We sell pool kits to private owners, who already have a filter pump and a floating hose. We want our own suction-side hydraulic pool cleaner to go in the kit: pump water alone moves it, and the dirt goes to the pool's filter.

1. It works on any pump that gives 3 to 9.5 m³/h, at up to 0.3 bar of suction, with no electricity and no adjustment by the owner.
2. It cleans floor and walls on a random path, in pools up to 1.35 m deep, on 5.6 m of hose. It must come back down from a wall, right itself after a fall, and stand flat both dry and flooded.
3. The hose ends in a male cuff, 38 mm outside and at least 45 mm long. The hose must not wind up. Cuff and cleaner must hold together when the flooded cleaner is lifted out by its hose, a pull of 60 N.
4. Dirt 10 mm thick and 20 mm wide must pass right through.
5. If the mouth is blocked, the pump must still draw 2 m³/h at 0.3 bar.
6. It lives in chlorinated water and sun, and must not cut or rust-stain a vinyl liner.
7. Standing dry, it is at most 380 mm wide, 660 mm long and 510 mm high, and weighs under 2 kg.
8. The owner can change whatever wears on the floor, and any loose working piece inside, by hand without tools.
9. The front takes an optional bumper strap, 30 mm wide and 4 mm thick.
10. We need 30,000 a year. This is a cheap product, and cost matters in every choice.
11. The maker is a plastics moulder with a small press for flat metal. Assembly is by hand at benches, with no screwdriving stations.

**Design reasoning**

**What the water can give**

At 3 m³/h the pump moves 0.83 kg of water a second, at 9.5 m³/h 2.6 kg. This flow has to hold the cleaner down, carry the dirt and drive it. The weak pump sets the drive. The strong one sets the suction load, 0.03 MPa on the walls round the water. The largest handling load is the 60 N lift.

**1. Two tubes and a loose wedge drive it**

- A turbine with gears loses. At 3 m³/h the water in a 35 mm bore carries only ½ × 0.83 × 0.87² = 0.3 W, so it needs a nozzle and close blades in the dirt's way, and gears in sandy water.
- One tube with a valve loses too. Each beat would stop the hose's water as well, about 5 kg in 5.6 m.
- With two tubes, a wedge shuts one while the other takes over. Only the column in one tube stops, and that jerks the cleaner.

The jerk is density × length × flow, whatever the bore. A 310 mm tube gives 1000 × 0.31 × 0.00083 = 0.26 N s at the weak pump and 0.82 N s at the strong one. So length serves the drive, and the bore of 35 serves the dirt.

**2. The tubes lean 45°**

Only the level share of the jerk moves the cleaner, 0.71 of it at 45°. At 60° from upright the share is better, but the cleaner would be 675 mm long. At 30° it would be 545 mm high. Both break the size limits. At 45° it is 592 long and 462 high.

**3. A wedge without a pin**

A pinned flap has a bearing for sand to jam. This PP wedge rocks on a 5 mm nose in a 5.3 mm recess, with 0.7 mm free at each side. Its faces stand 15° from its middle and the seats 26°, so it swings 11° each way. The seats are both stops and seals.

Two curved rails on a plate below keep the wedge in. They leave a slot 26 mm wide, narrower than the seats' 30 mm ports. The throat beside the seated wedge is about 26 × 18 = 470 mm², half of the tube's 962 mm², so its jet runs about twice as fast as the tube's water. It goes up the open duct and draws the wedge off the other seat. I estimate 85 N mm of turning moment at 3 m³/h against 9 N mm of friction and buoyancy. A tank has to prove it.

**4. A skirt that can't shut itself**

The TPU skirt is 342 mm across and turns freely on the foot's neck. Eight slits let its sectors bend up a wall. Eight 10 mm holes and eight of 7.5 mm limit its grip. With 14 mm in place of the 10 mm holes I estimate 2,600 mm² of openings in all, with the slits and the leak at the edge, and only 10 N of grip at 3 m³/h. With 10 mm holes 2,000 mm² are left, which gives 10 × (2600 / 2000)² = 17 N. A hole needs a gap of a quarter of its diameter, 2.5 mm, to flow fully, so two ribs beside each one stand 4.5 mm deep, with 2 mm to wear off. Without ribs the skirt could lie flat over its holes and stick.

**5. Float and ballast**

The float displaces about 305 ml and weighs 74 g, so it lifts 230 g. On a 231 mm arm that is up to 2.3 N × 0.231 m = 0.5 N m about the arm's pivot, to turn the cleaner. Fixed in its raised place, the float would stand 547 mm high. On a hinged arm it folds down onto the upper tube when dry and rises 70° to two pegs in water.

Eight steel weights of 67 g sit in the four pads of the sole. Higher up in the leaning body they would add to the overhang in front. They are zinc plated and sealed in a stiff ASA tray, to keep rust from the liner. The tray reaches 78 mm from the neck's axis. I estimate that the weight acts 70 mm ahead of the axis when dry, and 57 mm behind it when flooded with the float up.

**6. Mouth and relief**

Four channels, 26 by 12 mm and 1,250 mm² in all, feed a mouth 69 mm square. Two side ports are nearly closed by baffles, which leave a slit of about 85 mm² each. With the mouth blocked, 0.6 × 170 mm² × 7.7 m/s gives 2.8 m³/h. In normal running about seven eighths of the water still sweeps the floor.

**7. Head and hose swivel**

Two identical shells make the head, so one mould serves both. A U-bend joins the tubes, and two side lobes lead round it to the swivel. The PP cone turns between an HDPE ring and a bayonet collar. Four catches reach 2.3 mm under ledges in the head: 60 N / (4 × 15 × 2.3 mm²) = 0.4 MPa. They bend the collar's 2 mm spigot with at most 15 N × 3.6 mm / (15 × 2² / 6 mm³) = 5 MPa, against about 30 MPa for PP. The cone's bore tapers from 38.4 to 37.2 mm, with a small barb, to grip the cuff.

**What each joint needs and gets**

- Skirt: free, with 1 mm round the neck and 0.5 mm of end play.
- Wedge: thrown by the water, as above.
- Arm: 0.5 N m of lift at most. The pegs take it at a lever of 27.5 mm, about 10 N each.
- Float: idles on two plain pins.
- Swivel: suction presses the cone down with at most 0.03 × π × 26.8² = 68 N, taken to the ring's outer edge. With friction of 0.15 at a radius of 26 mm, the hose must twist it with about 0.3 N m.

There is no motor or cable, and the only hose is the owner's. No finished part is bought.

**Making**

- Foot, valve body and bracket: ASA for sun, injection moulded. The halves part across the middle, and cores pull along the tubes or the neck. Fins and wings therefore draft both ways from the middle, and the strap slot runs parallel to the tubes.
- Head shells: ASA, halves and three cores.
- Tray, lid and flapper plate in ASA, skirt and sole in TPU, ring in HDPE, cone in PP, arm in PP-GF30: two-plate moulds.
- Wedge and collar: PP, with two side cores or slides each.
- Tubes: extruded PVC, sawn square. PVC and ASA both take solvent cement.
- Float: HDPE, blow moulded and drilled, with a moulded plug.
- Weights: S235 strip, blanked, tumbled and zinc plated.

**Assembly**

1. Drop the wedge into the valve body and cement the body to the foot.
2. Cement in the tubes, then the bracket, then the joined head.
3. Lay in ring and cone. Push in the collar and turn it a quarter until it clicks.
4. Spring the arm into the bracket, and the plugged float into the arm.
5. Put on the skirt. Bed the weights, cement their lid, and cement its keys into the neck.
6. Insert the flapper plate and snap on the sole. Shake the cleaner: the wedge must rattle from seat to seat.

For service the sole peels off, the plate drops out, and the wedge comes out through the opening in the tray. A new skirt stretches over the tray like a buttonhole.

**Check against the brief**

1. Flow range: to be tested at both ends. At 0.3 bar the valve body's flat sides see at most 0.31 × 0.03 × 86² / 2.7² = 9 MPa, against about 45 MPa for ASA.
2. Floor, walls, random path, return from a wall and righting: to be tested. At 3 m³/h I estimate 17 N of grip against 3.5 N of weight in water, so the skirt won't slide down a wall with friction of 0.21, where 14 mm holes would need 0.35. But the raised float also tips the cleaner off the wall, with up to 2.3 N × 0.5 m = 1.2 N m against 17 N × 0.078 m = 1.3 N m at the sole's edge. If it lets go, the arm must be shorter. Walls stay doubtful with the weakest pump until they are tried. Before release tests must show that the cleaner climbs at 3 m³/h and still steps at 9.5 m³/h, where the grip is ten times as high, without sticking. Standing flat has 8 mm in hand when dry and 21 mm when flooded, by estimate.
3. Hose: collar and catches hold 60 N. The cuff's grip, estimated at 85 N or more, and free turning are to be tested.
4. Dirt: met from the sole to the hose, where the smallest way is 26 by 12 mm; thicker dirt stays on the floor. The skirt's edge lies on the floor and must first ride up over a 10 mm piece, which is to be tested.
5. Blocked mouth: 2.8 m³/h by calculation, to be tested.
6. Chlorine, sun and liner: soft sole, sealed steel and no acetal; ageing to be tested.
7. Size: met, 342 × 592 × 462 mm. Mass: about 1.7 kg by estimate, to be weighed.
8. Change by hand: sole and wedge need no tool, and the wedge, 65 by 53 mm, has 66 by 61 mm to pass; the sole's peeling force and the skirt's stretch are to be tested.
9. Strap: met, the slot is 31 by 5.3 mm square to its run.
10. Volume suits moulds; cost is not costed, and must be before release.
11. Maker's limits: met for assembly, with no screws. The weights are flat blanks, but each needs up to 171 × 5 × 0.8 × 510 = 350 kN. The maker must say whether the small press gives that; if not, the weights must be thinner, in more layers. Tube extrusion and zinc plating must be bought in.

Trade-offs I accept: a skirt whose ribs have worn by more than 2 mm needs replacing, the flapper plate goes in only one way round, and a hose with a female cuff doesn't fit. The brief's hose has a male cuff, so the kit needs no adapter.

design.py (build123d, millimetres) builds the pieces and their assembly, and ends with product, the parts list, where each made piece names the folder of its shop programs. Its other words: bodies: what moves as one, the first standing still; joins: how the copies of a body hold; joints: a tree, each at 0 in the pose drawn; holds_by: the pair that keeps a setting, or hand, or load; stops: copies that meet at the end of a range; order: each copy with the way it comes from, and how far; show: about six seconds of the product at work; yearly: how many are made in a year; spec: the ratings, loads, sizes and flows of such a product; turn: leaves its place by turning. Part 1 of 2:

FILE: design.py
"""Twin-tube suction pool cleaner.

The pool pump draws water through the sole, past a loose wedge and up one of two drive tubes. The flow throws the wedge
from seat to seat, and each stopped column of water jerks the cleaner a step toward the side to which the tubes lean.
"""

import math

from build123d import *


# ---- Layout. Leaning pieces have X across, Y from the lower tube to the upper, Z up the tubes from the valve body's rim.
LEAN = 45
RIM_AT = (0, -16, 57)  # middle of the valve body's rim
TUBE_Y = 27.5  # each tube from the middle line
WALL, DRAFT = 2.5, 0.6
CEMENT = 0.1  # bond line
LEAD = 0.6  # lead-in chamfers

# ---- Skirt
SKIRT_R, SKIRT_T, SKIRT_RISE = 171, 2.5, 14.5
HUB_R, HUB_TOP = 76, 19.5
SKIRT_BORE_R, HUB_UNDER = 52.5, 16.5
HUB_BEAD_R, HUB_BEAD_W, HUB_BEAD_H = 83, 4, 1
SECTORS, SKIRT_TURN = 8, 10.5
SLIT_W, SLIT_FROM, NOTCH = 1.2, 102, 3.5
PLEAT_OFF, PLEAT_T = 6.5, 2.8
PLEAT_FROM, PLEAT_PEAK_R = 106, 162
SKIRT_HOLES = ((112, 7.5), (138, 10))  # radius from the middle, diameter
RIB_T, RIB_H, RIB_CLEAR = 2, 4.5, 0.5  # ribs under the skirt; at rest they clear the floor
RIB_FROM, RIB_RAMP, RIB_TURN = 116, 7, 7.5  # degrees to each side of the holes

# ---- Sole: four pads round the mouth, with a water channel between each two (1250 mm2 in all)
SOLE_R, TREAD_T, SOLE_WALL = 80, 3, 1.5
PADS, CHANNEL_W, CHANNEL_H, CHANNEL_DRAFT = 4, 26, 12, 2
LIP_T, LIP_GRIP = 2, 1.5  # the lip snaps over the tray's rim
SLEEVE_T, SQUEEZE = 2, 0.4  # the sleeve round the mouth presses the flapper plate up

# ---- Ballast, sealed in a tray inside the pads
# The stiff tray reaches 78 to each side. Dry, the cleaner's weight acts 70 ahead of the axis; flooded, with the float up, its 355 g act 57 behind it.
TRAY_R, TRAY_WALL, TRAY_RIM_T = 73, 1.5, 2
TRAY_RIM_R, TRAY_TOP = SOLE_R - LIP_T, HUB_UNDER - TRAY_WALL
WELL_HALF, WELL_R = 36.4, 49.4  # the flapper plate goes in through tray and lid
STUD_D, STUD_R, KEY_H = 4, 61, 3
BALLAST_T, BALLAST_LAYERS, BALLAST_CORNER, BALLAST_PLAY = 5, 2, 2.5, 0.3
BALLAST_Z = TREAD_T + TRAY_WALL

# ---- Foot
FLANGE_R, FLANGE_FRONT, FLANGE_Z, FLANGE_T = 72, 58, 20, 3.5
GATE_PAD_W, GATE_PAD_REACH, GATE_PAD_H = 7, 1, 2.2  # on the flange's front edge
FOOT_HALF, FOOT_TAPER = 37, 2.5
FOOT_BACK = ((19.5, 87), (33, 49), (39, 22))  # y and z of the back wall, from the rim down
PORT_Y, PORT_TOP = 3, 43
WING_Z, WING_T = 51, 3
WING_TIP, WING_CORNER, WING_R = (35.5, -48), (54, 22), 3
NECK_R, GUIDE_X = 51.5, 36  # two guides across the neck hold the flapper plate square
FOOT_WALL, ROOM_HALF, ROOM_FLOOR = 3, 34, 20.5
INLET_Y = (-29, 32)  # edges of the two shelves, from the rim's middle
CORNER_AT, CORNER_SIZE = (28, -40.7, 23), (10.5, 6.5)  # pockets in the front shelf

# ---- Valve body
BODY_HALF, BODY_DEPTH, BODY_EDGE = 36, 46, 1.5
PIVOT_Z, SEAT_ANGLE = 84, 26
SOCKET_R, SOCKET_FOOT, SOCKET_TOP = 22.5, 97, 122
BODY_FINS, BODY_FIN_R, FIN_T = (114, 106, 98), 25.5, 2.8
TABS = ((59, 107), (52.5, 97), (46, 85))  # height of the top face, reach in front of the foot's axis
TAB_HALF, TAB_R, TAB_ROOT_Y = 26, 15, -45
STRAP_SLOT, STRAP_SLOT_Y = (31, 7.5), -90.5
BODY_WALL, SOCKET_DEPTH = 3, 20
RECESS_R, CHAMBER_HALF, CHAMBER_DRAFT = 5.3, 33.3, 1
CHAMBER_DEPTH = BODY_DEPTH - BODY_WALL
PILOT_W, PILOT_H = 1.3, 2.2
DUCT_END_Y, DUCT_END_R, DUCT_END_Z = 24.5, 14, 14  # bore where a duct meets its seat

# ---- Flapper and its plate
NOSE_R, FLAPPER_R, FLAPPER_ANGLE = 5, 83, 15
FLAPPER_WALL, SAND_GAP = 3, 0.7
SWING = SEAT_ANGLE - FLAPPER_ANGLE  # to each side
PLATE_T, PLATE_PLAY, CHEEK_HALF, CHEEK_T = 3, 0.15, 33, 2
RAIL_GAP, RAIL_X, RAIL_Y, RAIL_TOP, RAIL_LEAD = 1.4, 13, (-34.2, 8), 60, 1.5
BAFFLE_GAP, BAFFLE_H, BAFFLE_Y = 0.3, 25, (-2, 31, 26.5)  # y of its front edge, and of its rear edge below and above
SLEEVE_TOP = ROOM_FLOOR - PLATE_T + SQUEEZE

# ---- Tubes
TUBE_D, TUBE_L = 38, 310
TUBE_WALL = 1.5
TUBE_Z = SOCKET_TOP - SOCKET_DEPTH
TUBE_SEAT_R, TUBE_BORE_R = TUBE_D / 2 + CEMENT, TUBE_D / 2 - TUBE_WALL

# ---- Bracket; its origin is on the top fin
BRACKET_Z = TUBE_Z + TUBE_L - SOCKET_DEPTH
BRACKET_FINS, BRACKET_R, BRACKET_CROWN = (0, -9, -18), 27, 59
LUG_AT, LUG_R, LUG_WAIST = (30, -62.5), 8.5, -65
CUP_R, CUP_H = 25.5, 3.5
ARM_PIVOT_Z, ARM_BOSS_D = BRACKET_FINS[1] - FIN_T / 2, 12.5
PEG_AT, PEG_D, PEG_X = (27, -2.5), 5, 40

# ---- Head; its origin is on the bracket's top fin
HEAD_SOCKET_R, HEAD_SOCKET_H, ELBOW_R = 23, 14, 22.5
LOBES = (  # height, half width, half depth, fullness (2 is an ellipse)
    (4, 22, 10, 2.6),
    (6, 27.5, 16, 2.9),
    (11, 33.5, 22, 3.3),
    (20, 41, 27, 3.7),
    (31, 47, 29.5, 3.9),
    (44, 50.5, 30, 3.8),
    (56, 50, 30, 3.2),
    (67, 45, 30.5, 2.6),
    (79.5, 34, 31, 2.1),
)
SEAM_W, SEAM_H = 3.5, 1.2
HEAD_NECK_R, HEAD_NECK_Z, HEAD_RIM_R, HEAD_STEP_Z, HEAD_TOP = 37, 77, 38, 87, 96
NECK_BEAD_W, NECK_BEAD_H = 2, 0.6
GUSSET_T, GUSSET_Y, GUSSET_FOOT = 2, 33.5, (39.5, 49)  # its edge runs from the neck to this y and z on the elbow
TONGUE_W, TONGUE_H, TONGUE_Z = 1.2, 1.5, ((18, 42), (46, 70))
ROOF_HALF = 14
NECK_BORE_R, GROOVE_R, GROOVE_FLOOR, LEDGE_T = 32.9, 35.5, 89, 3  # the collar's bayonet
LEDGE_SLOPE = 3  # draft of the ledge, the catches and the bearing's seat

# ---- Swivel; its origin is on top of the head
SWIVEL_Z = BRACKET_Z + HEAD_TOP
COLLAR_STEPS = ((41.5, 2.5), (34, 9.5), (28.5, 13.5))  # radius, top
SPIGOT_T, CATCH_T, CATCH_HALF, CATCH_PLAY, CATCH_TURN = 2, 3, 20, 0.3, 90
FINGER_W, FINGER_L, FINGER_SLOT = 6, 12.3, 2  # a spring finger between each two catches
DETENT, DETENT_R, DETENT_Z = 0.7, 2, -10.2  # its pip
CONE_TIP_R, CONE_ROOT_R, CONE_TOP = 21, 24.5, 64
HOSE_D = 38  # the male cuff of a standard 38 mm (1 1/2 inch) sectional pool hose
HOSE_DEPTH, HOSE_TAPER, HOSE_STOP_R = 44, 0.8, 17
BARB_H, BARB_DEPTH, SOCKET_T, SOCKET_FREE = 0.3, 41, 1.5, 12  # the socket's last stretch stands free of the cone's skin
BEARING_T, BEARING_TOP, TAIL_Z, SWIVEL_PLAY = 2.2, 4, -6, 0.25
BEARING_R, BEARING_FOOT = NECK_BORE_R - 0.2, LOBES[-1][0] - HEAD_TOP

# ---- Float and arm; the arm's origin is on its pivot, and its rods run along Y
ARM_L, ARM_HALF, ROD_D, ROD_BEND = 231, 32.5, 6.5, 4
BRIDGE_Y, BRIDGE_D, BRIDGE_WEB = (137, 163), 6, 2
ARM_BOSS_X = ARM_HALF - ROD_BEND - 0.1
PIN_D, PIN_PLAY, FLUTE_W = 5, 0.3, 2
PIVOT_PIN_TO, FLOAT_PIN_TO = 14, 20.5  # the pins' tips from the middle
FLOAT_R, FLOAT_HALF, FLOAT_CROWN, FLOAT_EDGE = 45.5, 27, 6, 8
BAND_W, BAND_H, DIMPLE_D = 5, 0.7, 10
BLOW_NECK_D, PLUG_D, PLUG_TURN = 9, 6.7, -3
FLOAT_WALL, BLOW_HOLE_D = 3.5, 5.5

BOTTOM, TOP = (Align.CENTER, Align.CENTER, Align.MIN), (Align.CENTER, Align.CENTER, Align.MAX)


def tan(degrees):
    return math.tan(math.radians(degrees))


def sin(degrees):
    return math.sin(math.radians(degrees))


def cos(degrees):
    return math.cos(math.radians(degrees))


LEANING = Location(RIM_AT, (90 - LEAN, 0, 0))
RIM = Plane(LEANING)  # the rim's plane, for upright pieces
FLOOR = Plane(LEANING.inverse())  # the floor's plane, for leaning pieces
PIVOT = RIM.from_local_coords((0, 0, PIVOT_Z))
BLOW_HOLE = Location((0, -FLOAT_R - BAND_H, 0), (90, 0, 0))
TUBES = [(0, TUBE_Y), (0, -TUBE_Y)]
ARM_REST = math.degrees(math.asin((TUBE_Y + TUBE_D / 2 + FLOAT_R + BAND_H + 0.2) / ARM_L))  # the float lies on the upper tube
PEG_Y, PEG_UP = PEG_AT[0], PEG_AT[1] - ARM_PIVOT_Z
ARM_LIFT = math.floor(math.degrees(math.atan2(PEG_Y, -PEG_UP) - math.asin((ROD_D + PEG_D) / 2 / math.hypot(PEG_Y, PEG_UP))) - ARM_REST)  # up to the pegs


def turned(points):
    """A solid of revolution about Z, from (radius, height) corners."""
    with BuildPart() as solid:
        with BuildSketch(Plane.XZ):
            Polygon(*points, align=None)
        revolve(axis=Axis.Z)
    return solid.part


def fin(outline, top, thick=FIN_T):
    """A plate under the height top, whose faces are drafted to both sides of x = 0."""
    box = outline.bounding_box()
    half = box.max.X + 1
    lean = half * tan(DRAFT)
    with BuildPart() as plate:
        with BuildSketch(Plane.XZ):
            Polygon((-half, top - lean), (-half, top - thick + lean), (0, top - thick), (half, top - thick + lean), (half, top - lean), (0, top), align=None)
        extrude(amount=box.diagonal + abs(box.center().Y), both=True)
        with BuildSketch(Plane.XY.offset(top + 1)):
            add(outline)
        extrude(amount=-thick - 2, mode=Mode.INTERSECT)
    return plate.part


def tapered_block(half_x, half_y, low, high, angle_x, angle_y):
    """A block on the Z axis with these half sizes at z = 0, whose sides lean in as z rises."""
    with BuildPart() as block:
        for z in (low, high):
            with BuildSketch(Plane.XY.offset(z)):
                Rectangle(2 * (half_x - z * tan(angle_x)), 2 * (half_y - z * tan(angle_y)))
        loft(ruled=True)
    return block.part


def skirt_top(r):
    """Height of the skirt's conical top face."""
    return SKIRT_T + SKIRT_RISE * (SKIRT_R - r) / (SKIRT_R - HUB_R)


def skirt_rib():
    """A rib under the skirt, ramped at both ends. Two beside each pair of holes hold them off the floor, so that suction can't shut them."""
    def under(r, drop=0):
        return r, skirt_top(r) - SKIRT_T - drop
    knee, end = (SKIRT_R - z * (SKIRT_R - HUB_R) / SKIRT_RISE for z in (RIB_H + RIB_CLEAR, RIB_CLEAR))
    with BuildPart() as rib:
        with BuildSketch(Plane.XZ):
            Polygon(under(RIB_FROM, -1), under(RIB_FROM), under(RIB_FROM + RIB_RAMP, RIB_H), under(knee, RIB_H), under(end), under(end, -1), align=None)
        extrude(amount=RIB_T, both=True)
        add(tapered_block(SKIRT_R, RIB_T / 2, 0, HUB_TOP, 0, -DRAFT), mode=Mode.INTERSECT)
    return rib.part


def make_skirt():
    bead_in, bead_out = HUB_BEAD_R - HUB_BEAD_W / 2, HUB_BEAD_R + HUB_BEAD_W / 2
    with BuildPart() as pleat:
        with BuildSketch(Plane.XZ.offset(-PLEAT_T / 2)) as side:
            end = SKIRT_R - 1
            Polygon((PLEAT_FROM, skirt_top(PLEAT_FROM) - 1), (end, skirt_top(end) - 1), (end, skirt_top(end) + 0.5), (PLEAT_PEAK_R, HUB_TOP),
                    (PLEAT_FROM, skirt_top(PLEAT_FROM)), align=None)
            fillet(side.vertices().sort_by(Axis.Y)[-1], 2)
        extrude(amount=PLEAT_T)
        with BuildSketch(Plane.YZ):
            Trapezoid(PLEAT_T - 0.1, HUB_TOP + 1, 89, align=(Align.CENTER, Align.MIN))
        extrude(amount=SKIRT_R, mode=Mode.INTERSECT)
    with BuildPart() as skirt:
        with BuildSketch(Plane.XZ):
            with BuildLine():
                Polyline((bead_in, skirt_top(bead_in)), (HUB_R + 1.5, skirt_top(HUB_R + 1.5)), (HUB_R, HUB_TOP - 0.8), (HUB_R - 1, HUB_TOP), (SKIRT_BORE_R + LEAD, HUB_TOP),
                         (SKIRT_BORE_R, HUB_TOP - LEAD), (SKIRT_BORE_R, HUB_UNDER), (HUB_R - 2, HUB_UNDER), (HUB_R, SKIRT_RISE), (SKIRT_R, 0), (SKIRT_R, SKIRT_T), (bead_out, skirt_top(bead_out)))
                ThreePointArc((bead_out, skirt_top(bead_out)), (HUB_BEAD_R, skirt_top(HUB_BEAD_R) + HUB_BEAD_H), (bead_in, skirt_top(bead_in)))
            make_face()
        revolve(axis=Axis.Z)
        with PolarLocations(0, SECTORS):
            with Locations((0, PLEAT_OFF), (0, -PLEAT_OFF)):
                add(pleat.part)
        for side in (1, -1):
            with PolarLocations(0, SECTORS, start_angle=180 / SECTORS + side * RIB_TURN):
                add(skirt_rib())
        with BuildSketch():
            with PolarLocations(0, SECTORS):
                SlotCenterPoint((SKIRT_R, 0), (SLIT_FROM, 0), SLIT_W)
            with PolarLocations(SKIRT_R, SECTORS):
                Rectangle(NOTCH, NOTCH, rotation=45)
            for r, d in SKIRT_HOLES:
                with PolarLocations(r, SECTORS, start_angle=180 / SECTORS):
                    Circle(d / 2)
        extrude(amount=HUB_TOP, mode=Mode.SUBTRACT)
    return skirt.part


def channels(wall=0):
    """The water channels between the pads or, with a wall, the arches over them."""
    with BuildPart() as bar:
        with BuildSketch(Plane.YZ) as section:
            Trapezoid(CHANNEL_W + CHANNEL_H * tan(CHANNEL_DRAFT) + 2 * wall, CHANNEL_H + wall, 90 - CHANNEL_DRAFT, align=(Align.CENTER, Align.MIN))
            fillet(section.vertices().group_by(Axis.Y)[-1], 1 + wall)
        extrude(amount=2 * SOLE_R)
    with BuildPart() as cross:
        with PolarLocations(0, PADS, start_angle=180 / PADS):
            add(bar.part)
    return cross.part


def well(inset=0, top=ROOM_FLOOR):
    """The square opening under the foot's room, from the floor up."""
    with BuildPart() as opening:
        with BuildSketch():
            Rectangle(2 * (WELL_HALF - inset), 2 * (WELL_HALF - inset))
            Circle(WELL_R - inset, mode=Mode.INTERSECT)
        extrude(amount=top, taper=DRAFT)
    return opening.part


def make_sole():
    """A tread of 95 Shore A that covers the ballast tray from below, and snaps over its rim."""
    rim, tip = TREAD_T + TRAY_RIM_T, TRAY_RIM_R - LIP_GRIP
    with BuildPart() as seat:
        add(turned([(0, TREAD_T), (TRAY_RIM_R, TREAD_T), (TRAY_RIM_R, rim), (tip, rim), (tip, rim + 0.6), (TRAY_RIM_R, rim + LIP_T + 0.2), (0, rim + LIP_T + 0.2)]))
        add(channels(SOLE_WALL), mode=Mode.SUBTRACT)
    with BuildPart() as sole:
        add(channels(SOLE_WALL))
        Cone(TRAY_R + 0.3, TRAY_R, HUB_UNDER, align=BOTTOM, mode=Mode.INTERSECT)
        add(turned([(0, 0), (TRAY_RIM_R + 0.5, 0), (SOLE_R - 0.05, TREAD_T / 2), (SOLE_R, TREAD_T), (SOLE_R - 0.5, rim + LIP_T), (0, rim + LIP_T)]))
        add(seat.part, mode=Mode.SUBTRACT)
        add(well(top=HUB_UNDER))
        extrude(sole.faces().sort_by(Axis.Z)[-1], amount=SLEEVE_TOP - HUB_UNDER, taper=25)
        add(well(SLEEVE_T), mode=Mode.SUBTRACT)
        add(channels(), mode=Mode.SUBTRACT)
    return sole.part


def ballast_outline(play=0):
    """The plan of one weight or, with play, of its pocket in the pad on +X."""
    wall = TRAY_WALL + BALLAST_PLAY - play
    inner, aside = WELL_HALF + wall, (CHANNEL_W / 2 + SOLE_WALL + wall) / sin(180 / PADS)
    with BuildSketch() as outline:
        Polygon((inner, aside - inner), (TRAY_R, aside - TRAY_R), (TRAY_R, TRAY_R - aside), (inner, inner - aside), align=None)
        Circle(TRAY_R - wall - 0.1, mode=Mode.INTERSECT)
        fillet([v for v in outline.vertices() if abs(v.Y) > 1], BALLAST_CORNER + play)
    return outline.sketch


def make_ballast():
    """A steel weight, two to each pad. They sink the cleaner, and hold it flat on its sole against the float."""
    with BuildPart() as weight:
        with BuildSketch():
            add(ballast_outline())
        extrude(amount=BALLAST_T)
    return weight.part


def make_ballast_tray():
    """The stiff core of the pads, with a pocket in each for its weights. Two studs place the lid."""
    rim = TREAD_T + TRAY_RIM_T
    with BuildPart() as tray:
        add(turned([(0, TREAD_T), (TRAY_RIM_R - LEAD, TREAD_T), (TRAY_RIM_R, TREAD_T + LEAD), (TRAY_RIM_R - 0.05, rim), (TRAY_R + 0.15, rim), (TRAY_R, TRAY_TOP), (0, TRAY_TOP)]))
        add(channels(SOLE_WALL), mode=Mode.SUBTRACT)
        add(well(), mode=Mode.SUBTRACT)
        with BuildSketch(Plane.XY.offset(BALLAST_Z)):
            with PolarLocations(0, PADS):
                add(ballast_outline(BALLAST_PLAY))
        extrude(amount=TRAY_TOP - BALLAST_Z, taper=-DRAFT, mode=Mode.SUBTRACT)
        with Locations((0, 0, TRAY_TOP)), PolarLocations(STUD_R, 2, start_angle=180 / PADS):
            add(turned([(0, 0), (STUD_D / 2, 0), (STUD_D / 2, TRAY_WALL - LEAD), (STUD_D / 2 - 0.4, TRAY_WALL - 0.2), (0, TRAY_WALL - 0.2)]))
    return tray.part


def make_ballast_lid():
    """It is cemented over the pockets and seals the weights in. The skirt turns on it, and its two keys fit between the foot's neck and guides."""
    with BuildPart() as key:
        with BuildSketch(Plane.XY.offset(HUB_UNDER)) as plan:
            Circle(NECK_R - WALL - CEMENT)
            split(bisect_by=Plane.YZ.offset(GUIDE_X + WALL + CEMENT))
            fillet([v for v in plan.vertices() if abs(v.Y) > 1], 2)
        extrude(amount=KEY_H, taper=DRAFT)
        chamfer(key.faces().sort_by(Axis.Z)[-1].edges(), 0.4)
        with BuildSketch(Plane.XY.offset(HUB_UNDER)):
            add(offset(plan.sketch, -TRAY_WALL, mode=Mode.PRIVATE))
        extrude(amount=KEY_H, taper=-DRAFT, mode=Mode.SUBTRACT)
    with BuildPart() as lid:
        add(turned([(0, TRAY_TOP), (TRAY_R, TRAY_TOP), (TRAY_R - 0.05, HUB_UNDER - 0.5), (TRAY_R - 0.5, HUB_UNDER), (0, HUB_UNDER)]))
        add(well(), mode=Mode.SUBTRACT)
        with PolarLocations(STUD_R, 2, start_angle=180 / PADS):
            Cylinder(STUD_D / 2 + CEMENT, HUB_UNDER, align=BOTTOM, mode=Mode.SUBTRACT)
        with PolarLocations(0, 2):
            add(key.part)
    return lid.part


def wings():
    """The two level wings over the side ports; they run out on the valve body."""
    (x0, y0), (x1, y1) = WING_TIP, WING_CORNER
    with BuildSketch() as plan:
        Polygon((x0, y0), (x1, y1), (0, y1 + 1), (-x1, y1), (-x0, y0), align=None)
        fillet(plan.vertices().filter_by_position(Axis.Y, y1 - 0.1, y1 + 0.1), WING_R)
    return fin(plan.sketch, WING_Z, WING_T)


def pilot(play=0):
    """The outside of the valve body's pilot lip or, with play, its rebate in the foot; the rear edge is bevelled to stand upright."""
    half, depth, low = CHAMBER_HALF + PILOT_W + play, CHAMBER_DEPTH + PILOT_W + play, -PILOT_H - play
    with BuildPart() as lip:
        with BuildSketch(Plane.YZ):
            Polygon((-depth, 0), (0.1 - depth, low), (depth + low * tan(LEAN + 2), low), (depth, 0), align=None)
        extrude(amount=half + 1, both=True)
        add(tapered_block(half, 2 * depth, low - 1, 1, -3, 0), mode=Mode.INTERSECT)
    return lip.part


def foot_room():
    """The water's way through the foot, from the neck up to the inlet between two shelves. The wedge goes in and out this way too."""
    _, (y1, z1), (y2, _) = FOOT_BACK
    front, back = (RIM.from_local_coords((0, y, -PILOT_H - CEMENT)) for y in INLET_Y)
    corner = RIM.from_local_coords((0, CHAMBER_DEPTH - 1, -PILOT_H - CEMENT - WALL))
    thick, bore = WALL / cos(LEAN), NECK_R - WALL
    with BuildPart() as room:
        with BuildSketch(Plane.YZ):
            Polygon((front.Y - front.Z + thick + ROOM_FLOOR, ROOM_FLOOR), (y2 - FOOT_WALL, ROOM_FLOOR), (y1 - FOOT_WALL, z1 - 1), (corner.Y, corner.Z),
                    (back.Y + 0.1, back.Z - thick + 0.1), (back.Y, back.Z), (front.Y, front.Z), (front.Y - 0.1, front.Z - thick - 0.1), align=None)
        extrude(amount=FOOT_HALF, both=True)
        with Locations((0, 0, ROOM_FLOOR)):
            add(tapered_block(ROOM_HALF, 60, -1, 80, DRAFT, 0), mode=Mode.INTERSECT)
            Cone(bore, bore - 1, 80, align=BOTTOM, mode=Mode.INTERSECT)
            with Locations((0, front.Y - 0.4 - NECK_R / 2, 0)):  # walls stay round the corner pockets
                with GridLocations(2 * CORNER_AT[0] + 2 * WALL, 0, 2, 1):
                    add(tapered_block(CORNER_SIZE[0] / 2 + 2 * WALL, NECK_R / 2, -1, 20, -1, 0), mode=Mode.SUBTRACT)
    return room.part


def corner_pockets():
    """The front shelf's two corners are cored from above."""
    x, y, z = CORNER_AT
    with BuildPart() as pockets:
        with BuildSketch(Plane.XY.offset(z)):
            with Locations((x, y), (-x, y)):
                RectangleRounded(*CORNER_SIZE, 1.5)
        extrude(amount=12, taper=-1)
    return pockets.part


def neck_sockets():
    """The neck's bore. Two guides part it into a socket for the flapper plate and two for the keys of the ballast lid."""
    bore, lead = NECK_R - WALL, HUB_UNDER + 0.4
    with BuildPart() as sockets:
        add(turned([(0, HUB_UNDER), (bore + 0.4, HUB_UNDER), (bore + 0.05, lead), (bore, ROOM_FLOOR), (0, ROOM_FLOOR)]))
        with BuildSketch(Plane.XZ):
            Polygon((GUIDE_X + 0.4, HUB_UNDER), (GUIDE_X + WALL - 0.05, HUB_UNDER), (GUIDE_X + WALL, ROOM_FLOOR), (GUIDE_X, ROOM_FLOOR), (GUIDE_X + 0.05, lead), align=None)
            mirror(about=Plane.YZ)
        extrude(amount=NECK_R, both=True, mode=Mode.SUBTRACT)
    return sockets.part


def make_foot():
    front, back = (RIM.from_local_coords((0, side * (BODY_DEPTH + 0.8), 3)) for side in (-1, 1))
    toe = front.Y + front.Z - FLANGE_Z - 1.5
    with BuildSketch() as plan:
        Circle(FLANGE_R)
        Polygon((-FLANGE_R, 0.9 - FLANGE_FRONT), (-FLANGE_R, -FLANGE_R), (FLANGE_R, -FLANGE_R), (FLANGE_R, 0.9 - FLANGE_FRONT), (0, -FLANGE_FRONT), align=None, mode=Mode.SUBTRACT)
    flange = fin(plan.sketch, FLANGE_Z + FLANGE_T, FLANGE_T)
    with BuildPart() as foot:
        with BuildSketch(Plane.YZ):
            Polygon((toe, FLANGE_Z + 1.5), *reversed(FOOT_BACK), (back.Y, back.Z), (front.Y, front.Z), align=None)
        extrude(amount=FOOT_HALF + 1, both=True, taper=DRAFT)
        add(LEANING * tapered_block(FOOT_HALF, 80, -90, 0, -FOOT_TAPER, 0), mode=Mode.INTERSECT)
        add(split(wings(), RIM, keep=Keep.BOTTOM, mode=Mode.PRIVATE))
        with BuildSketch(Plane.YZ):
            Polygon((PORT_Y, FLANGE_Z), (FOOT_BACK[2][0] - FOOT_WALL - 0.6, FLANGE_Z), (FOOT_BACK[1][0] - FOOT_WALL + 0.4, PORT_TOP), (PORT_Y, PORT_TOP), align=None)
        extrude(amount=FOOT_HALF + 1, both=True, taper=-DRAFT, mode=Mode.SUBTRACT)
        add(flange)
        with BuildSketch(Plane.XY.offset(FLANGE_Z + 0.2)):
            with Locations((0, -FLANGE_FRONT)):
                RectangleRounded(GATE_PAD_W, 2 * GATE_PAD_REACH, GATE_PAD_REACH - 0.2)
        extrude(amount=GATE_PAD_H)
        with Locations((0, 0, HUB_UNDER)):  # the neck
            Cylinder(NECK_R, FLANGE_Z + 1.5 - HUB_UNDER, align=BOTTOM)
        add(foot_room(), mode=Mode.SUBTRACT)
        add(LEANING * pilot(CEMENT), mode=Mode.SUBTRACT)
        add(corner_pockets(), mode=Mode.SUBTRACT)
        add(neck_sockets(), mode=Mode.SUBTRACT)
    return foot.part


def vee(nose, depth, low=0):
    """The wedge chamber from the side: two seats that meet in a round nose, then parallel walls down to the rim."""
    touch = (nose * cos(SEAT_ANGLE), PIVOT_Z + nose * sin(SEAT_ANGLE))
    knee = touch[1] - (depth - touch[0]) / tan(SEAT_ANGLE)
    mouth = depth + (knee - low) * tan(DRAFT)
    with BuildSketch() as side:
        with BuildLine():
            Polyline((-touch[0], touch[1]), (-depth, knee), (-mouth, low), (mouth, low), (depth, knee), touch)
            ThreePointArc(touch, (0, PIVOT_Z + nose), (-touch[0], touch[1]))
        make_face()
    return side.sketch


def chamber():
    with BuildPart() as room:
        with BuildSketch(Plane.YZ):
            add(vee(RECESS_R, CHAMBER_DEPTH))
        extrude(amount=BODY_HALF, both=True)
        add(tapered_block(CHAMBER_HALF, 2 * BODY_DEPTH, -1, SOCKET_TOP, CHAMBER_DRAFT, 0), mode=Mode.INTERSECT)
    return room.part


def duct(side, wall=0):
    """The cone from one seat up to its tube socket."""
    with BuildPart() as cone:
        for y, r, z in ((DUCT_END_Y, DUCT_END_R + wall, DUCT_END_Z - wall), (TUBE_Y, TUBE_BORE_R + 1.5 * wall, TUBE_Z)):
            with BuildSketch(Plane.XY.offset(z)):
                with Locations((0, side * y)):
                    Circle(r)
        loft(ruled=True)
    return cone.part


def tube_socket(depth):
    """A cemented socket for a drive tube: its stop is at z = 0, its mouth at z = depth."""
    mouth = TUBE_SEAT_R + depth * tan(0.5)
    return turned([(0, 0), (TUBE_SEAT_R, 0), (mouth, depth - LEAD), (mouth + LEAD, depth), (0, depth)])


def strap_slot():
    """The slot for a bumper strap runs through the tabs parallel to the tubes."""
    mouth = FLOOR.from_local_coords((0, STRAP_SLOT_Y, TABS[0][0] - 0.5))
    with BuildPart() as slot:
        with Locations((0, mouth.Y, mouth.Z)):
            add(tapered_block(STRAP_SLOT[0] / 2, STRAP_SLOT[1] / 2 * sin(LEAN), -mouth.Z, 4, DRAFT, DRAFT))
    return slot.part


def make_valve_body():
    with BuildPart() as body:
        with BuildSketch(Plane.YZ):
            add(vee(RECESS_R + BODY_WALL + 0.4, BODY_DEPTH + 0.4, -2))
        extrude(amount=BODY_HALF + 1, both=True, taper=DRAFT)
        add(tapered_block(BODY_HALF, 2 * BODY_DEPTH, 0, SOCKET_TOP, DRAFT, 0), mode=Mode.INTERSECT)
        fillet([edge for edge in body.edges() if abs(edge.center().X) > BODY_HALF - 2 and edge.center().Z > 1], BODY_EDGE)
        for side in (1, -1):
            add(duct(side, BODY_WALL))
        with Locations([(x, y, SOCKET_FOOT) for x, y in TUBES]):
            Cylinder(SOCKET_R, SOCKET_TOP - SOCKET_FOOT, align=BOTTOM)
        with BuildSketch(mode=Mode.PRIVATE) as oval:
            SlotCenterToCenter(2 * TUBE_Y, 2 * BODY_FIN_R, rotation=90)
        for top in BODY_FINS:
            add(fin(oval.sketch, top))
        for top, reach in TABS:
            with BuildSketch(mode=Mode.PRIVATE) as tab:
                Polygon((-TAB_HALF, TAB_ROOT_Y), (-TAB_HALF, 0.6 - reach), (0, -reach), (TAB_HALF, 0.6 - reach), (TAB_HALF, TAB_ROOT_Y), align=None)
                fillet([v for v in tab.vertices() if v.Y < TAB_ROOT_Y - 1 and abs(v.X) > 1], TAB_R)
            add(FLOOR.location * fin(tab.sketch, top))
        add(split(FLOOR.location * wings(), Plane.XY, mode=Mode.PRIVATE))
        add(pilot())
        with Locations((0, BODY_WALL, 0)):  # the lip runs along the front and the sides
            add(tapered_block(CHAMBER_HALF + 0.1, CHAMBER_DEPTH + BODY_WALL + 0.2, -PILOT_H - 1, 0, CHAMBER_DRAFT, CHAMBER_DRAFT), mode=Mode.SUBTRACT)
        add(chamber(), mode=Mode.SUBTRACT)
        for side in (1, -1):
            add(duct(side), mode=Mode.SUBTRACT)
        with Locations([(x, y, TUBE_Z) for x, y in TUBES]):
            add(tube_socket(SOCKET_DEPTH), mode=Mode.SUBTRACT)
        add(strap_slot(), mode=Mode.SUBTRACT)
    return body.part


def make_flapper():
    """The loose wedge, hanging from its nose along -Z; it is cored from both sides to a middle web."""
    def face(along):
        return RECESS_R * cos(FLAPPER_ANGLE) + along * sin(FLAPPER_ANGLE), RECESS_R * sin(FLAPPER_ANGLE) - along * cos(FLAPPER_ANGLE)
    shoulder, cheek = face(math.sqrt(FLAPPER_R ** 2 - RECESS_R ** 2)), face(6)
    nose = (NOSE_R * cos(20), NOSE_R * sin(20))
    half = CHAMBER_HALF - SAND_GAP - PIVOT_Z * tan(CHAMBER_DRAFT)
    with BuildPart() as flapper:
        with BuildSketch(Plane.YZ):
            with BuildLine():
                ThreePointArc((-nose[0], nose[1]), (0, NOSE_R), nose)
                for side in (1, -1):
                    Polyline(*[(side * y, z) for y, z in (nose, cheek, shoulder)])
                ThreePointArc(shoulder, (0, -FLAPPER_R), (-shoulder[0], shoulder[1]))
            make_face()
        extrude(amount=CHAMBER_HALF, both=True)
        add(tapered_block(half, CHAMBER_DEPTH, -FLAPPER_R - 1, 2 * NOSE_R, CHAMBER_DRAFT, 0), mode=Mode.INTERSECT)
        add(flapper_pocket(), mode=Mode.SUBTRACT)
        add(mirror(flapper_pocket(), Plane.YZ, mode=Mode.PRIVATE), mode=Mode.SUBTRACT)
    return flapper.part


def flapper_pocket(reach=CHAMBER_HALF):
    nose, end = RECESS_R - FLAPPER_WALL - 0.3, FLAPPER_R - FLAPPER_WALL - 0.3
    foot = nose / cos(FLAPPER_ANGLE) + FLAPPER_R * tan(FLAPPER_ANGLE)
    with BuildPart() as pocket:
        with BuildSketch(Plane.YZ.offset(WALL / 2)) as side:
            Polygon((-foot, -FLAPPER_R), (foot, -FLAPPER_R), (0, nose / sin(FLAPPER_ANGLE)), align=None)
            Circle(end, mode=Mode.INTERSECT)
            fillet(side.vertices(), nose - 0.3)
        extrude(amount=reach, taper=-DRAFT)
        fillet(pocket.faces().sort_by(Axis.X)[0].edges(), 1)
    return pocket.part


def wedge_sweep(inset=0):
    """The room over the flapper plate's rails or, with an inset, down to their undersides. Their outer edges are chamfered, to pass the valve body's lip."""
    sweep_r, edge = FLAPPER_R + RAIL_GAP + inset, CHEEK_HALF - RAIL_LEAD
    with BuildPart() as room:
        with Locations(Location(PIVOT - (0, 0, ROOM_FLOOR), (0, 90, 0))):
            add(turned([(0, -edge - 3), (sweep_r + 3, -edge - 3), (sweep_r, -edge), (sweep_r, edge), (sweep_r + 3, edge + 3), (0, edge + 3)]))
    return room.part


def cheeks(inset=0):
    """The flapper plate's two cheeks under the wedge's sweep or, with an inset, the hollows under their rails; an end wall braces each rail in front and behind."""
    front, back = RAIL_Y[0] + inset, RAIL_Y[1] - inset
    with BuildPart() as block:
        with Locations((0, (front + back) / 2, 0)):
            add(tapered_block(CHEEK_HALF - inset, (back - front) / 2, 0, RAIL_TOP - inset, DRAFT, DRAFT))
        add(wedge_sweep(inset), mode=Mode.SUBTRACT)
        if inset:
            fillet([edge for edge in block.edges() if edge.center().Z > 1], CHEEK_T / 2)
        add(tapered_block(RAIL_X, NECK_R, -PLATE_T, RAIL_TOP, -DRAFT, 0), mode=Mode.SUBTRACT)
    return block.part


def plate_opening():
    """The water's way through the plate's frame and between its baffles."""
    with BuildPart() as opening:
        add(tapered_block(CHEEK_HALF - CHEEK_T, -RAIL_Y[0] - CHEEK_T, -PLATE_T, BAFFLE_H, DRAFT, DRAFT))
        fillet([edge for edge in opening.edges() if 0 < edge.center().Z < BAFFLE_H - 1], CHEEK_T / 2)
        add(wedge_sweep(2 * CHEEK_T), mode=Mode.SUBTRACT)
    return opening.part


def make_flapper_plate():
    """A square frame in the foot's neck, which drops out when the sole is off. Its two curved rails keep the wedge in. They reach from shelf to shelf,
    and leave a slot narrower than the seats' ports, so that the jet goes straight up the open duct and draws the wedge off the other seat.
    A baffle behind each side port leaves a slit of about 85 mm2, which relieves the pump if the mouth is blocked."""
    half, (front, heel, crown) = GUIDE_X - PLATE_PLAY, BAFFLE_Y
    with BuildPart() as baffles:
        with BuildSketch(Plane.YZ):
            Polygon((front - 0.5, 0), (heel, 0), (crown, BAFFLE_H), (front, BAFFLE_H), align=None)
        extrude(amount=ROOM_HALF, both=True)
        add(tapered_block(ROOM_HALF - BAFFLE_GAP, NECK_R, 0, BAFFLE_H, DRAFT, 0), mode=Mode.INTERSECT)
        chamfer(baffles.faces().sort_by(Axis.Z)[-1].edges().filter_by(Axis.Y), LEAD)
    with BuildPart() as plate:
        with BuildSketch(Plane.XY.offset(-PLATE_T)):
            Rectangle(2 * half, 2 * half)
            Circle(NECK_R - WALL - PLATE_PLAY, mode=Mode.INTERSECT)
        extrude(amount=PLATE_T, taper=DRAFT)
        chamfer(plate.faces().sort_by(Axis.Z)[-1].edges(), LEAD)
        add(baffles.part)
        add(cheeks())
        add(cheeks(CHEEK_T), mode=Mode.SUBTRACT)
        add(plate_opening(), mode=Mode.SUBTRACT)
    return plate.part


def make_tube():
    with BuildPart() as tube:
        with BuildSketch():
            Circle(TUBE_D / 2)
            Circle(TUBE_BORE_R, mode=Mode.SUBTRACT)
        extrude(amount=TUBE_L)
    return tube.part


def bracket_outline():
    x, y = LUG_AT
    flank, under = (x + LUG_R * cos(20), y + LUG_R * sin(20)), (x - LUG_R * sin(20), y - LUG_R * cos(20))
    with BuildSketch() as outline:
        with BuildLine():
            CenterArc((0, BRACKET_CROWN - BRACKET_R), BRACKET_R, 0, 90)
            Line((BRACKET_R, BRACKET_CROWN - BRACKET_R), (BRACKET_R, 0))
            TangentArc((BRACKET_R, 0), flank, tangent=(0, -1))
            ThreePointArc(flank, (x + LUG_R * cos(45), y - LUG_R * sin(45)), under)
            TangentArc((0, LUG_WAIST), under, tangent=(1, 0))
            mirror(about=Plane.YZ)
        make_face()
    return outline.sketch


def make_bracket():
    low = BRACKET_FINS[-1] - FIN_T
    with BuildPart() as bracket:
        for top in BRACKET_FINS:
            add(fin(bracket_outline(), top))
        with Locations(*TUBES):
            add(turned([(0, low), (TUBE_SEAT_R + WALL, low), (TUBE_SEAT_R + WALL, -1), (CUP_R, -1), (CUP_R, CUP_H), (0, CUP_H)]))
        with BuildSketch(Plane.YZ):
            with Locations((0, ARM_PIVOT_Z)):
                Circle(ARM_BOSS_D / 2)
        extrude(amount=ARM_BOSS_X, both=True, taper=DRAFT)
        with BuildSketch(Plane.YZ):
            with Locations((0, low / 2)):
                Rectangle(WALL, -low - 2)
        extrude(amount=BRACKET_R - 0.5, both=True, taper=DRAFT)
        with BuildSketch(Plane.YZ):
            with Locations(PEG_AT):
                Circle(PEG_D / 2 + ARM_HALF * tan(DRAFT))
        extrude(amount=PEG_X, both=True, taper=DRAFT)
        with Locations(*TUBES):
            cup = HEAD_SOCKET_R
            add(turned([(0, low), (TUBE_SEAT_R + LEAD, low), (TUBE_SEAT_R, low + LEAD), (TUBE_SEAT_R - low * tan(0.5), 0), (cup, 0), (cup + 0.05, CUP_H - LEAD),
                        (cup + LEAD, CUP_H), (0, CUP_H)]), mode=Mode.SUBTRACT)
        bore = PIN_D / 2 + PIN_PLAY
        with Locations(*[Location((0, 0, ARM_PIVOT_Z), (0, turn, 0)) for turn in (90, -90)]):
            add(turned([(0, WALL / 2), (bore - 0.25, WALL / 2), (bore, ARM_BOSS_X - LEAD), (bore + LEAD, ARM_BOSS_X), (0, ARM_BOSS_X)]), mode=Mode.SUBTRACT)
    return bracket.part


def lobe_rows(inset):
    """The rows of the lobes, moved inward square to their skin."""
    rows = []
    for k, (z, half, depth, fullness) in enumerate(LOBES):
        a, b = LOBES[max(k - 1, 0)], LOBES[min(k + 1, len(LOBES) - 1)]
        across, deep = (math.atan2(b[i] - a[i], b[0] - a[0]) for i in (1, 2))
        rise = inset if k == 0 else 0 if k == len(LOBES) - 1 else inset * math.sin((across + deep) / 2)
        rows.append((z + rise, half - (inset - rise * math.sin(across)) / math.cos(across), depth - (inset - rise * math.sin(deep)) / math.cos(deep), fullness))
    return rows


def lobe_section(z, half, depth, fullness):
    """Half a superellipse, standing on the seam."""
    points = []
    for k in range(21):
        c, s = cos(9 * k), sin(9 * k)
        r = (abs(c) ** fullness + abs(s) ** fullness) ** (-1 / fullness)
        points.append((half * r * c, depth * r * s))
    with BuildSketch(Plane.XY.offset(z)) as section:
        with BuildLine():
            add(Edge.make_spline(points, parameters=list(range(len(points)))))
            Line(points[-1], points[0])
        make_face()
    return section.sketch.face()


def lobes(inset=0):
    """Half of the two side passages that lead round the U-bend to the swivel."""
    with BuildPart() as body:
        loft([lobe_section(*row) for row in lobe_rows(inset)])
    return body.part


def seam_outline(inset):
    """The lobes' outline in the seam, for a sketch on Plane.XZ."""
    return Plane.XZ.to_local_coords(lobes(inset).faces().sort_by(Axis.Y)[0])


def seam_lip(side, span, play=0):
    """A tongue along one lobe's rim between two heights or, with play, the rebate for it."""
    (low, high), half = span, LOBES[5][1]
    with BuildPart() as lip:
        with BuildSketch(Plane.XZ):
            add(seam_outline(WALL - TONGUE_W - 0.15 - play))
            add(seam_outline(WALL + 0.5 if play else WALL - 0.15), mode=Mode.SUBTRACT)
            with Locations((side * half, (low + high) / 2)):
                Rectangle(half, high - low + 2 * play, mode=Mode.INTERSECT)
        extrude(amount=-TONGUE_H - play if play else TONGUE_H)
    return lip.part


def elbow(radius, inside=False):
    """Half of the U-bend, from the end of the upper tube to the seam; inside, it opens toward the bend's middle."""
    with BuildPart() as bend:
        with BuildSketch(Plane.XY.offset(SOCKET_DEPTH)):
            with Locations(TUBES[0]):
                Circle(radius)
                if inside:
                    Trapezoid(2 * radius + 0.8, radius + 1, 89, align=(Align.CENTER, Align.MAX))
        revolve(axis=Axis((0, 0, SOCKET_DEPTH), (1, 0, 0)), revolution_arc=90)
    return bend.part


def socket_boss(radius):
    """The tube socket where it stands inside the head."""
    with BuildPart() as boss:
        with Locations(TUBES[0]):
            Cylinder(radius, SOCKET_DEPTH + 5, align=BOTTOM)
        split(bisect_by=Plane((0, TUBE_Y, SOCKET_DEPTH + WALL), z_dir=(0, -sin(2), cos(2))), keep=Keep.BOTTOM)
    return boss.part


def head_room():
    """The water's way through half of the head."""
    with BuildPart() as roof:  # the U-bend's roof turns the water out into the lobes
        with BuildSketch(Plane.XZ.offset(-TUBE_Y - 3)):
            with Locations((0, SOCKET_DEPTH + TUBE_Y)):
                Circle(ELBOW_R + 1)
                Circle(ELBOW_R - WALL + 0.3, mode=Mode.SUBTRACT)
                Rectangle(2 * ROOF_HALF, 2 * ELBOW_R + 2, align=(Align.CENTER, Align.MIN), mode=Mode.INTERSECT)
        extrude(amount=TUBE_Y + 4, taper=DRAFT)
    with BuildPart() as room:
        add(lobes(WALL))
        add(elbow(ELBOW_R - WALL, inside=True))
        add(roof.part, mode=Mode.SUBTRACT)
        add(socket_boss(TUBE_SEAT_R + WALL), mode=Mode.SUBTRACT)
    return room.part


def head_neck():
    """Half of the head's neck, with a bead round its base and a gusset down to the elbow."""
    base = HEAD_NECK_Z + 0.5
    with BuildPart() as neck:
        with BuildSketch(Plane.XZ):
            with BuildLine():
                Polyline((HEAD_NECK_R, base + NECK_BEAD_W), (HEAD_NECK_R, HEAD_STEP_Z - 0.3), (HEAD_RIM_R, HEAD_STEP_Z), (HEAD_RIM_R, HEAD_TOP), (0, HEAD_TOP),
                         (0, base - 1), (HEAD_NECK_R - 7, base - 1), (HEAD_NECK_R, base))
                ThreePointArc((HEAD_NECK_R, base), (HEAD_NECK_R + NECK_BEAD_H, base + NECK_BEAD_W / 2), (HEAD_NECK_R, base + NECK_BEAD_W))
            make_face()
        revolve(axis=Axis.Z, revolution_arc=180)
        with BuildSketch(Plane.YZ):
            Polygon((TUBE_Y, base), (TUBE_Y, GUSSET_FOOT[1]), GUSSET_FOOT, (GUSSET_Y, base), align=None)
        extrude(amount=GUSSET_T / 2, both=True, taper=3 * DRAFT)
    return neck.part


def detent(play=0):
    """The pip on the collar's finger on +Y or, with play, its notch in the head's neck."""
    root, height = NECK_BORE_R - CATCH_PLAY, CATCH_PLAY + DETENT
    with BuildPart() as pip:
        with Locations(Location((0, root, DETENT_Z), (-90, 0, 0))):
            add(turned([(0, -0.3), (DETENT_R + play, -0.3), (DETENT_R + play, 0), (DETENT_R + play - height, height + play / 2), (0, height + play / 2)]))
    return pip.part


def neck_room():
    """The neck's bore, with the bearing's seat. For the collar's catches it has an entry at the seam and a groove under a ledge, which ends in a stop."""
    floor, inner, roof = LOBES[-1][0], NECK_BORE_R - 1, HEAD_TOP - LEDGE_T
    ramp = [(inner, GROOVE_FLOOR - 2), (GROOVE_R, GROOVE_FLOOR)]
    with BuildPart() as entry:
        add(turned([*ramp, (GROOVE_R, HEAD_TOP - LEAD), (GROOVE_R + LEAD, HEAD_TOP), (inner, HEAD_TOP)]))
        Box(3 * GROOVE_R, 2 * (CATCH_HALF + 2 * CATCH_PLAY), 3 * HEAD_TOP, mode=Mode.INTERSECT)
    with BuildPart() as room:
        add(turned([*ramp, (GROOVE_R, roof), (inner, roof + (GROOVE_R - inner) * tan(LEDGE_SLOPE))]))
        split(bisect_by=Plane.YZ.offset(CATCH_HALF + CATCH_PLAY), keep=Keep.BOTTOM)
        add(entry.part)
        add(turned([(0, floor - 8 * tan(LEDGE_SLOPE)), (BEARING_R - 8, floor - 8 * tan(LEDGE_SLOPE)), (NECK_BORE_R, floor + (NECK_BORE_R - BEARING_R) * tan(LEDGE_SLOPE)),
                    (NECK_BORE_R, HEAD_TOP - LEAD), (NECK_BORE_R + LEAD, HEAD_TOP), (0, HEAD_TOP)]))
        with Locations((0, 0, HEAD_TOP)):
            add(detent(CATCH_PLAY))
    return room.part


def make_head_shell():
    """Half of the head. Two of them, one turned half round, meet in the raised seam; each lobe has a tongue and a rebate, so that they can't slide either way."""
    with BuildPart() as shell:
        add(lobes())
        with BuildSketch(Plane.XZ):
            add(seam_outline(-SEAM_H))
        extrude(amount=-SEAM_W / 2)
        add(elbow(ELBOW_R))
        with Locations(TUBES[0]):
            add(turned([(0, 0), (HEAD_SOCKET_R - 0.5, 0), (HEAD_SOCKET_R - 0.15, 0.4), (HEAD_SOCKET_R, HEAD_SOCKET_H), (ELBOW_R, HEAD_SOCKET_H + 0.4), (ELBOW_R, SOCKET_DEPTH), (0, SOCKET_DEPTH)]))
        add(head_neck())
        add(head_room(), mode=Mode.SUBTRACT)
        add(neck_room(), mode=Mode.SUBTRACT)
        with Locations(Location((0, TUBE_Y, SOCKET_DEPTH), (180, 0, 0))):
            add(tube_socket(SOCKET_DEPTH), mode=Mode.SUBTRACT)
            Cylinder(TUBE_BORE_R, 8, mode=Mode.SUBTRACT)
        for side, span in zip((1, -1), TONGUE_Z):
            add(seam_lip(side, span))
            add(seam_lip(-side, span, CEMENT), mode=Mode.SUBTRACT)
    return shell.part


def make_swivel_bearing():
    """A funnel that stands in the head's neck: it guides the cone's tail and takes its thrust under suction."""
    bore, throat = CONE_ROOT_R + SWIVEL_PLAY, TAIL_Z - 3.5
    with BuildPart() as ring:
        with BuildSketch(Plane.XZ) as section:
            Polygon((BEARING_R - BEARING_T, BEARING_FOOT - BEARING_T * tan(LEDGE_SLOPE)), (BEARING_R, BEARING_FOOT), (BEARING_R - 0.05, BEARING_FOOT + 1.2), (BEARING_R - 0.8, BEARING_FOOT + 1.2),
                    (bore + BEARING_T, throat + 0.6), (bore + BEARING_T - 0.15, BEARING_TOP), (bore + LEAD, BEARING_TOP), (bore, BEARING_TOP - LEAD), (bore + 0.15, throat), align=None)
            fillet(section.vertices().filter_by_position(Axis.Y, throat - 0.1, throat + 0.7), 2)
        revolve(axis=Axis.Z)
    return ring.part

def make_collar():
    """The stepped cap that traps the swivel cone. It is pushed in and turned a quarter clockwise: its four catches pass 2.3 under the head's ledges,
    and the pips of two spring fingers click into their notches."""
    (r0, z0), (r1, z1), (r2, z2) = COLLAR_STEPS
    spigot, tip, bore = NECK_BORE_R - CATCH_PLAY, GROOVE_R - CATCH_PLAY, CONE_ROOT_R + SWIVEL_PLAY
    inner, top = spigot - SPIGOT_T, -LEDGE_T - CATCH_PLAY
    low = top - CATCH_T
    with BuildPart() as catches:
        add(turned([(inner + 1, low), (spigot, low), (tip, low + LEAD), (tip, top + CATCH_PLAY * tan(LEDGE_SLOPE)), (inner + 1, top + (GROOVE_R - inner - 1) * tan(LEDGE_SLOPE))]))
        Box(2 * CATCH_HALF, 3 * tip, 3 * FINGER_L, mode=Mode.INTERSECT)
    with BuildPart() as fingers:
        add(turned([(inner, 0), (inner + 0.2, -FINGER_L), (spigot - 0.2, -FINGER_L), (spigot, 0)]))
        add(tapered_block(FINGER_W / 2, 2 * tip, -FINGER_L, 0, -DRAFT, 0), mode=Mode.INTERSECT)
        with PolarLocations(0, 2):
            add(detent())
    with BuildPart() as collar:
        with BuildSketch(Plane.XZ) as section:
            Polygon((inner + 0.1, low), (spigot - 0.1, low), (spigot, 0), (r0, 0.15), (r0 - 0.1, z0), (r1 + 0.1, z0), (r1, z1), (r2 + 0.1, z1), (r2, z2),
                    (bore, z2), (bore + 0.05, z2 - WALL), (r2 - WALL, z2 - WALL), (r2 - WALL + 0.1, z1 - WALL), (inner - 0.1, z1 - WALL), (inner, 0), align=None)
            fillet([v for v in section.vertices() if any(math.dist((v.X, v.Y), step) < 0.2 for step in COLLAR_STEPS)], 0.7)
        revolve(axis=Axis.Z)
        add(catches.part)
        add(tapered_block(FINGER_W / 2 + FINGER_SLOT, 2 * tip, -FINGER_L, 0, DRAFT, 0), mode=Mode.SUBTRACT)
        add(fingers.part)
    return collar.part


def hose_socket():
    """Radius and height down the cone's bore: a holding taper from 38.4 to 37.2, a barb of 36.7, and a stop."""
    def bore(depth, less=0):
        return HOSE_D / 2 + 0.2 - depth * tan(HOSE_TAPER) - less, CONE_TOP - depth
    return [bore(0), bore(BARB_DEPTH - 2), bore(BARB_DEPTH, BARB_H), bore(BARB_DEPTH + 2 * BARB_H), bore(HOSE_DEPTH), (HOSE_STOP_R, CONE_TOP - HOSE_DEPTH)]


def make_swivel_cone():
    """The hose's cuff pushes into its mouth; its flange turns between bearing and collar."""
    rim, under, over = NECK_BORE_R - CATCH_PLAY - SPIGOT_T - 1, BEARING_TOP, COLLAR_STEPS[1][1] - WALL - SWIVEL_PLAY * 2
    root, socket = COLLAR_STEPS[2][1], hose_socket()
    sleeve, stop = socket[-2][0] + SOCKET_T, CONE_TOP - HOSE_DEPTH
    with BuildPart() as cone:
        with BuildSketch(Plane.XZ) as section:
            Polygon((CONE_ROOT_R - 1.8, TAIL_Z), (CONE_ROOT_R - LEAD, TAIL_Z), (CONE_ROOT_R - 0.1, TAIL_Z + LEAD), (CONE_ROOT_R, under), (rim, under), (rim - 0.05, over),
                    (CONE_ROOT_R, over), (CONE_ROOT_R - 0.1, root), (CONE_TIP_R, CONE_TOP), *socket, (HOSE_STOP_R + 0.5, stop - SOCKET_T), (sleeve, stop - SOCKET_T),
                    (sleeve + 0.15, stop + SOCKET_FREE), (sleeve + 1.5, stop + SOCKET_FREE), (CONE_ROOT_R - 2, root), align=None)
            fillet(section.vertices().group_by(Axis.Y)[-1], 0.6)
            fillet([v for v in section.vertices() if abs(v.X - CONE_ROOT_R) < 0.01], 0.6)
        revolve(axis=Axis.Z)
    return cone.part


def rod_path():
    """The middle line of one rod, from shoulder to shoulder."""
    with BuildLine() as path:
        RadiusArc((ARM_HALF - ROD_BEND, 0), (ARM_HALF, ROD_BEND), -ROD_BEND)
        Line((ARM_HALF, ROD_BEND), (ARM_HALF, ARM_L - ROD_BEND))
        RadiusArc((ARM_HALF, ARM_L - ROD_BEND), (ARM_HALF - ROD_BEND, ARM_L), -ROD_BEND)
    return path.wire()


def arm_grooves():
    """The rods are cored from below."""
    with BuildPart() as grooves:
        with BuildSketch(Plane.XY.offset(-ROD_D / 2)):
            SlotArc(rod_path().trim(0.008, 0.992), FLUTE_W)
        extrude(amount=ROD_D - 2.5, taper=3)
        mirror(about=Plane.YZ)
        with BuildSketch(Plane.XY.offset(-BRIDGE_D / 2)):
            with Locations(*[(0, y) for y in BRIDGE_Y]):
                SlotOverall(2 * ARM_HALF - ROD_D, FLUTE_W)
        extrude(amount=BRIDGE_D - 2.1, taper=3)
    return grooves.part


def make_float_arm():
    """A fork of two rods and a bridge. The rods spring apart, and their turned-in pins drop into bracket and float."""
    shoulder = ARM_HALF - ROD_BEND
    with BuildPart() as leg:
        with BuildSketch(Plane.YZ.offset(shoulder)):
            Circle(ROD_D / 2)
        sweep(path=rod_path())
        for y, tip in ((0, PIVOT_PIN_TO), (ARM_L, FLOAT_PIN_TO)):
            end = PIN_D / 2 - (shoulder - tip) * tan(DRAFT)
            with Locations(Location((0, y), (0, 90, 0))):
                add(turned([(0, tip), (end - LEAD, tip), (end, tip + LEAD), (PIN_D / 2, shoulder), (0, shoulder)]))
    with BuildPart() as arm:
        add(leg.part)
        mirror(about=Plane.YZ)
        with Locations(*[(0, y) for y in BRIDGE_Y]):
            Cylinder(BRIDGE_D / 2, 2 * ARM_HALF, rotation=(0, 90, 0))
        with Locations((0, sum(BRIDGE_Y) / 2)):
            Box(2 * ARM_HALF, BRIDGE_Y[1] - BRIDGE_Y[0], BRIDGE_WEB)
        add(arm_grooves(), mode=Mode.SUBTRACT)
    return arm.part


def drum(inset=0):
    """The float's skin about Z, with crowned ends and a dimple in each for the arm's pins."""
    floor, bore = FLOAT_PIN_TO - 0.1, PIN_D / 2 + PIN_PLAY
    corner, mouth = (FLOAT_R - 0.8, FLOAT_HALF - FLOAT_CROWN), (DIMPLE_D / 2, FLOAT_HALF)
    with BuildPart() as solid:
        with BuildSketch(Plane.XZ) as section:
            with BuildLine():
                Polyline(mouth, (bore + 0.25, FLOAT_HALF - 2), (bore, floor), (0, floor), (0, 0), (FLOAT_R + BAND_H, 0), (FLOAT_R + BAND_H - 0.1, BAND_W / 2 - 0.6), (FLOAT_R, BAND_W / 2), corner)
                TangentArc(mouth, corner, tangent=(1, 0))
            make_face()
            fillet([v for v in section.vertices() if math.dist((v.X, v.Y), corner) < 0.1], FLOAT_EDGE)
            if inset:
                mirror(about=Plane.XZ)
                mirror(about=Plane.YZ)
                offset(amount=-inset)
                Rectangle(2 * FLOAT_R, 2 * FLOAT_HALF, align=Align.MIN, mode=Mode.INTERSECT)
        revolve(axis=Axis.Z)
        mirror(about=Plane.XY)
    return solid.part


def make_float():
    with BuildPart() as shell:
        add(drum())
        with Locations(BLOW_HOLE):
            Cylinder(BLOW_NECK_D / 2, FLOAT_WALL, align=TOP)
        add(drum(FLOAT_WALL), mode=Mode.SUBTRACT)
        with Locations(BLOW_HOLE):
            CounterSinkHole(BLOW_HOLE_D / 2, PLUG_D / 2, depth=FLOAT_WALL + 2, counter_sink_angle=90)
    return shell.part


def make_float_plug():
    """It is welded flush into the blow hole in the float's band."""
    stem, seat = BLOW_HOLE_D / 2 - 0.03, (PLUG_D - BLOW_HOLE_D) / 2
    with BuildPart() as plug:
        add(turned([(0, -2.8), (stem - 0.4, -2.8), (stem - 0.02, -2.4), (stem, -seat), (stem + seat - 0.3, -0.3), (stem + seat - 0.3, 0), (0, 0)]))
    return plug.part


BRACKET = LEANING * Pos(0, 0, BRACKET_Z)
SWIVEL = LEANING * Pos(0, 0, SWIVEL_Z)
FLAPPER = LEANING * Location((0, 0, PIVOT_Z), (-SWING, 0, 0))  # it lies on the lower seat
ARM = BRACKET * Location((0, 0, ARM_PIVOT_Z), (ARM_REST - 90, 0, 0))
FLOAT = ARM * Location((0, ARM_L, 0), (PLUG_TURN - ARM_REST, 0, 0)) * Rot(0, 90, 0)
PLUG = FLOAT * BLOW_HOLE

if __name__ == "__main__":
    tube, shell, weight = make_tube(), make_head_shell(), make_ballast()
    assembly = Compound(children=[
        Pos(0, 0, 0) * make_foot(),  # Foot-1
        Rot(0, 0, SKIRT_TURN) * make_skirt(),  # Skirt-1
        Pos(0, 0, 0) * make_ballast_tray(),  # Ballast tray-1
        *[Location((0, 0, BALLAST_Z + layer * BALLAST_T), 360 / PADS * pad) * weight for layer in range(BALLAST_LAYERS) for pad in range(PADS)],  # Ballast
        Pos(0, 0, 0) * make_ballast_lid(),  # Ballast lid-1
        Pos(0, 0, 0) * make_sole(),  # Sole-1
        LEANING * make_valve_body(),  # Valve body-1
        FLAPPER * make_flapper(),  # Flapper-1
        Pos(0, 0, ROOM_FLOOR) * make_flapper_plate(),  # Flapper plate-1
        LEANING * Pos(0, TUBE_Y, TUBE_Z) * tube,  # Upper tube-1
        LEANING * Pos(0, -TUBE_Y, TUBE_Z) * tube,  # Lower tube-1
        BRACKET * make_bracket(),  # Bracket-1
        BRACKET * shell,  # Head shell-1
        BRACKET * Rot(0, 0, 180) * shell,  # Head shell-2
        SWIVEL * make_swivel_bearing(),  # Swivel bearing-1
        SWIVEL * make_swivel_cone(),  # Swivel cone-1
        SWIVEL * make_collar(),  # Collar-1
        ARM * make_float_arm(),  # Float arm-1
        FLOAT * make_float(),  # Float-1
        PLUG * make_float_plug(),  # Float plug-1
    ])

BLUE, WHITE, GREY, ORANGE = "#2c2b85 plastic", "#f1edee plastic", "#d9d5d6 plastic", "#f2552c plastic"
ACROSS, UP, DOWN = [1, 0, 0], [0, 0, 1], [0, 0, -1]
UP_TUBES, DOWN_TUBES, OFF_SEAM = list(RIM.z_dir), list(-RIM.z_dir), list(-RIM.y_dir)
WEIGHTS = [f"Ballast-{k + 1}" for k in range(BALLAST_LAYERS * PADS)]

product = {
    "name": "Twin-tube suction pool cleaner",
    "yearly": 30000,
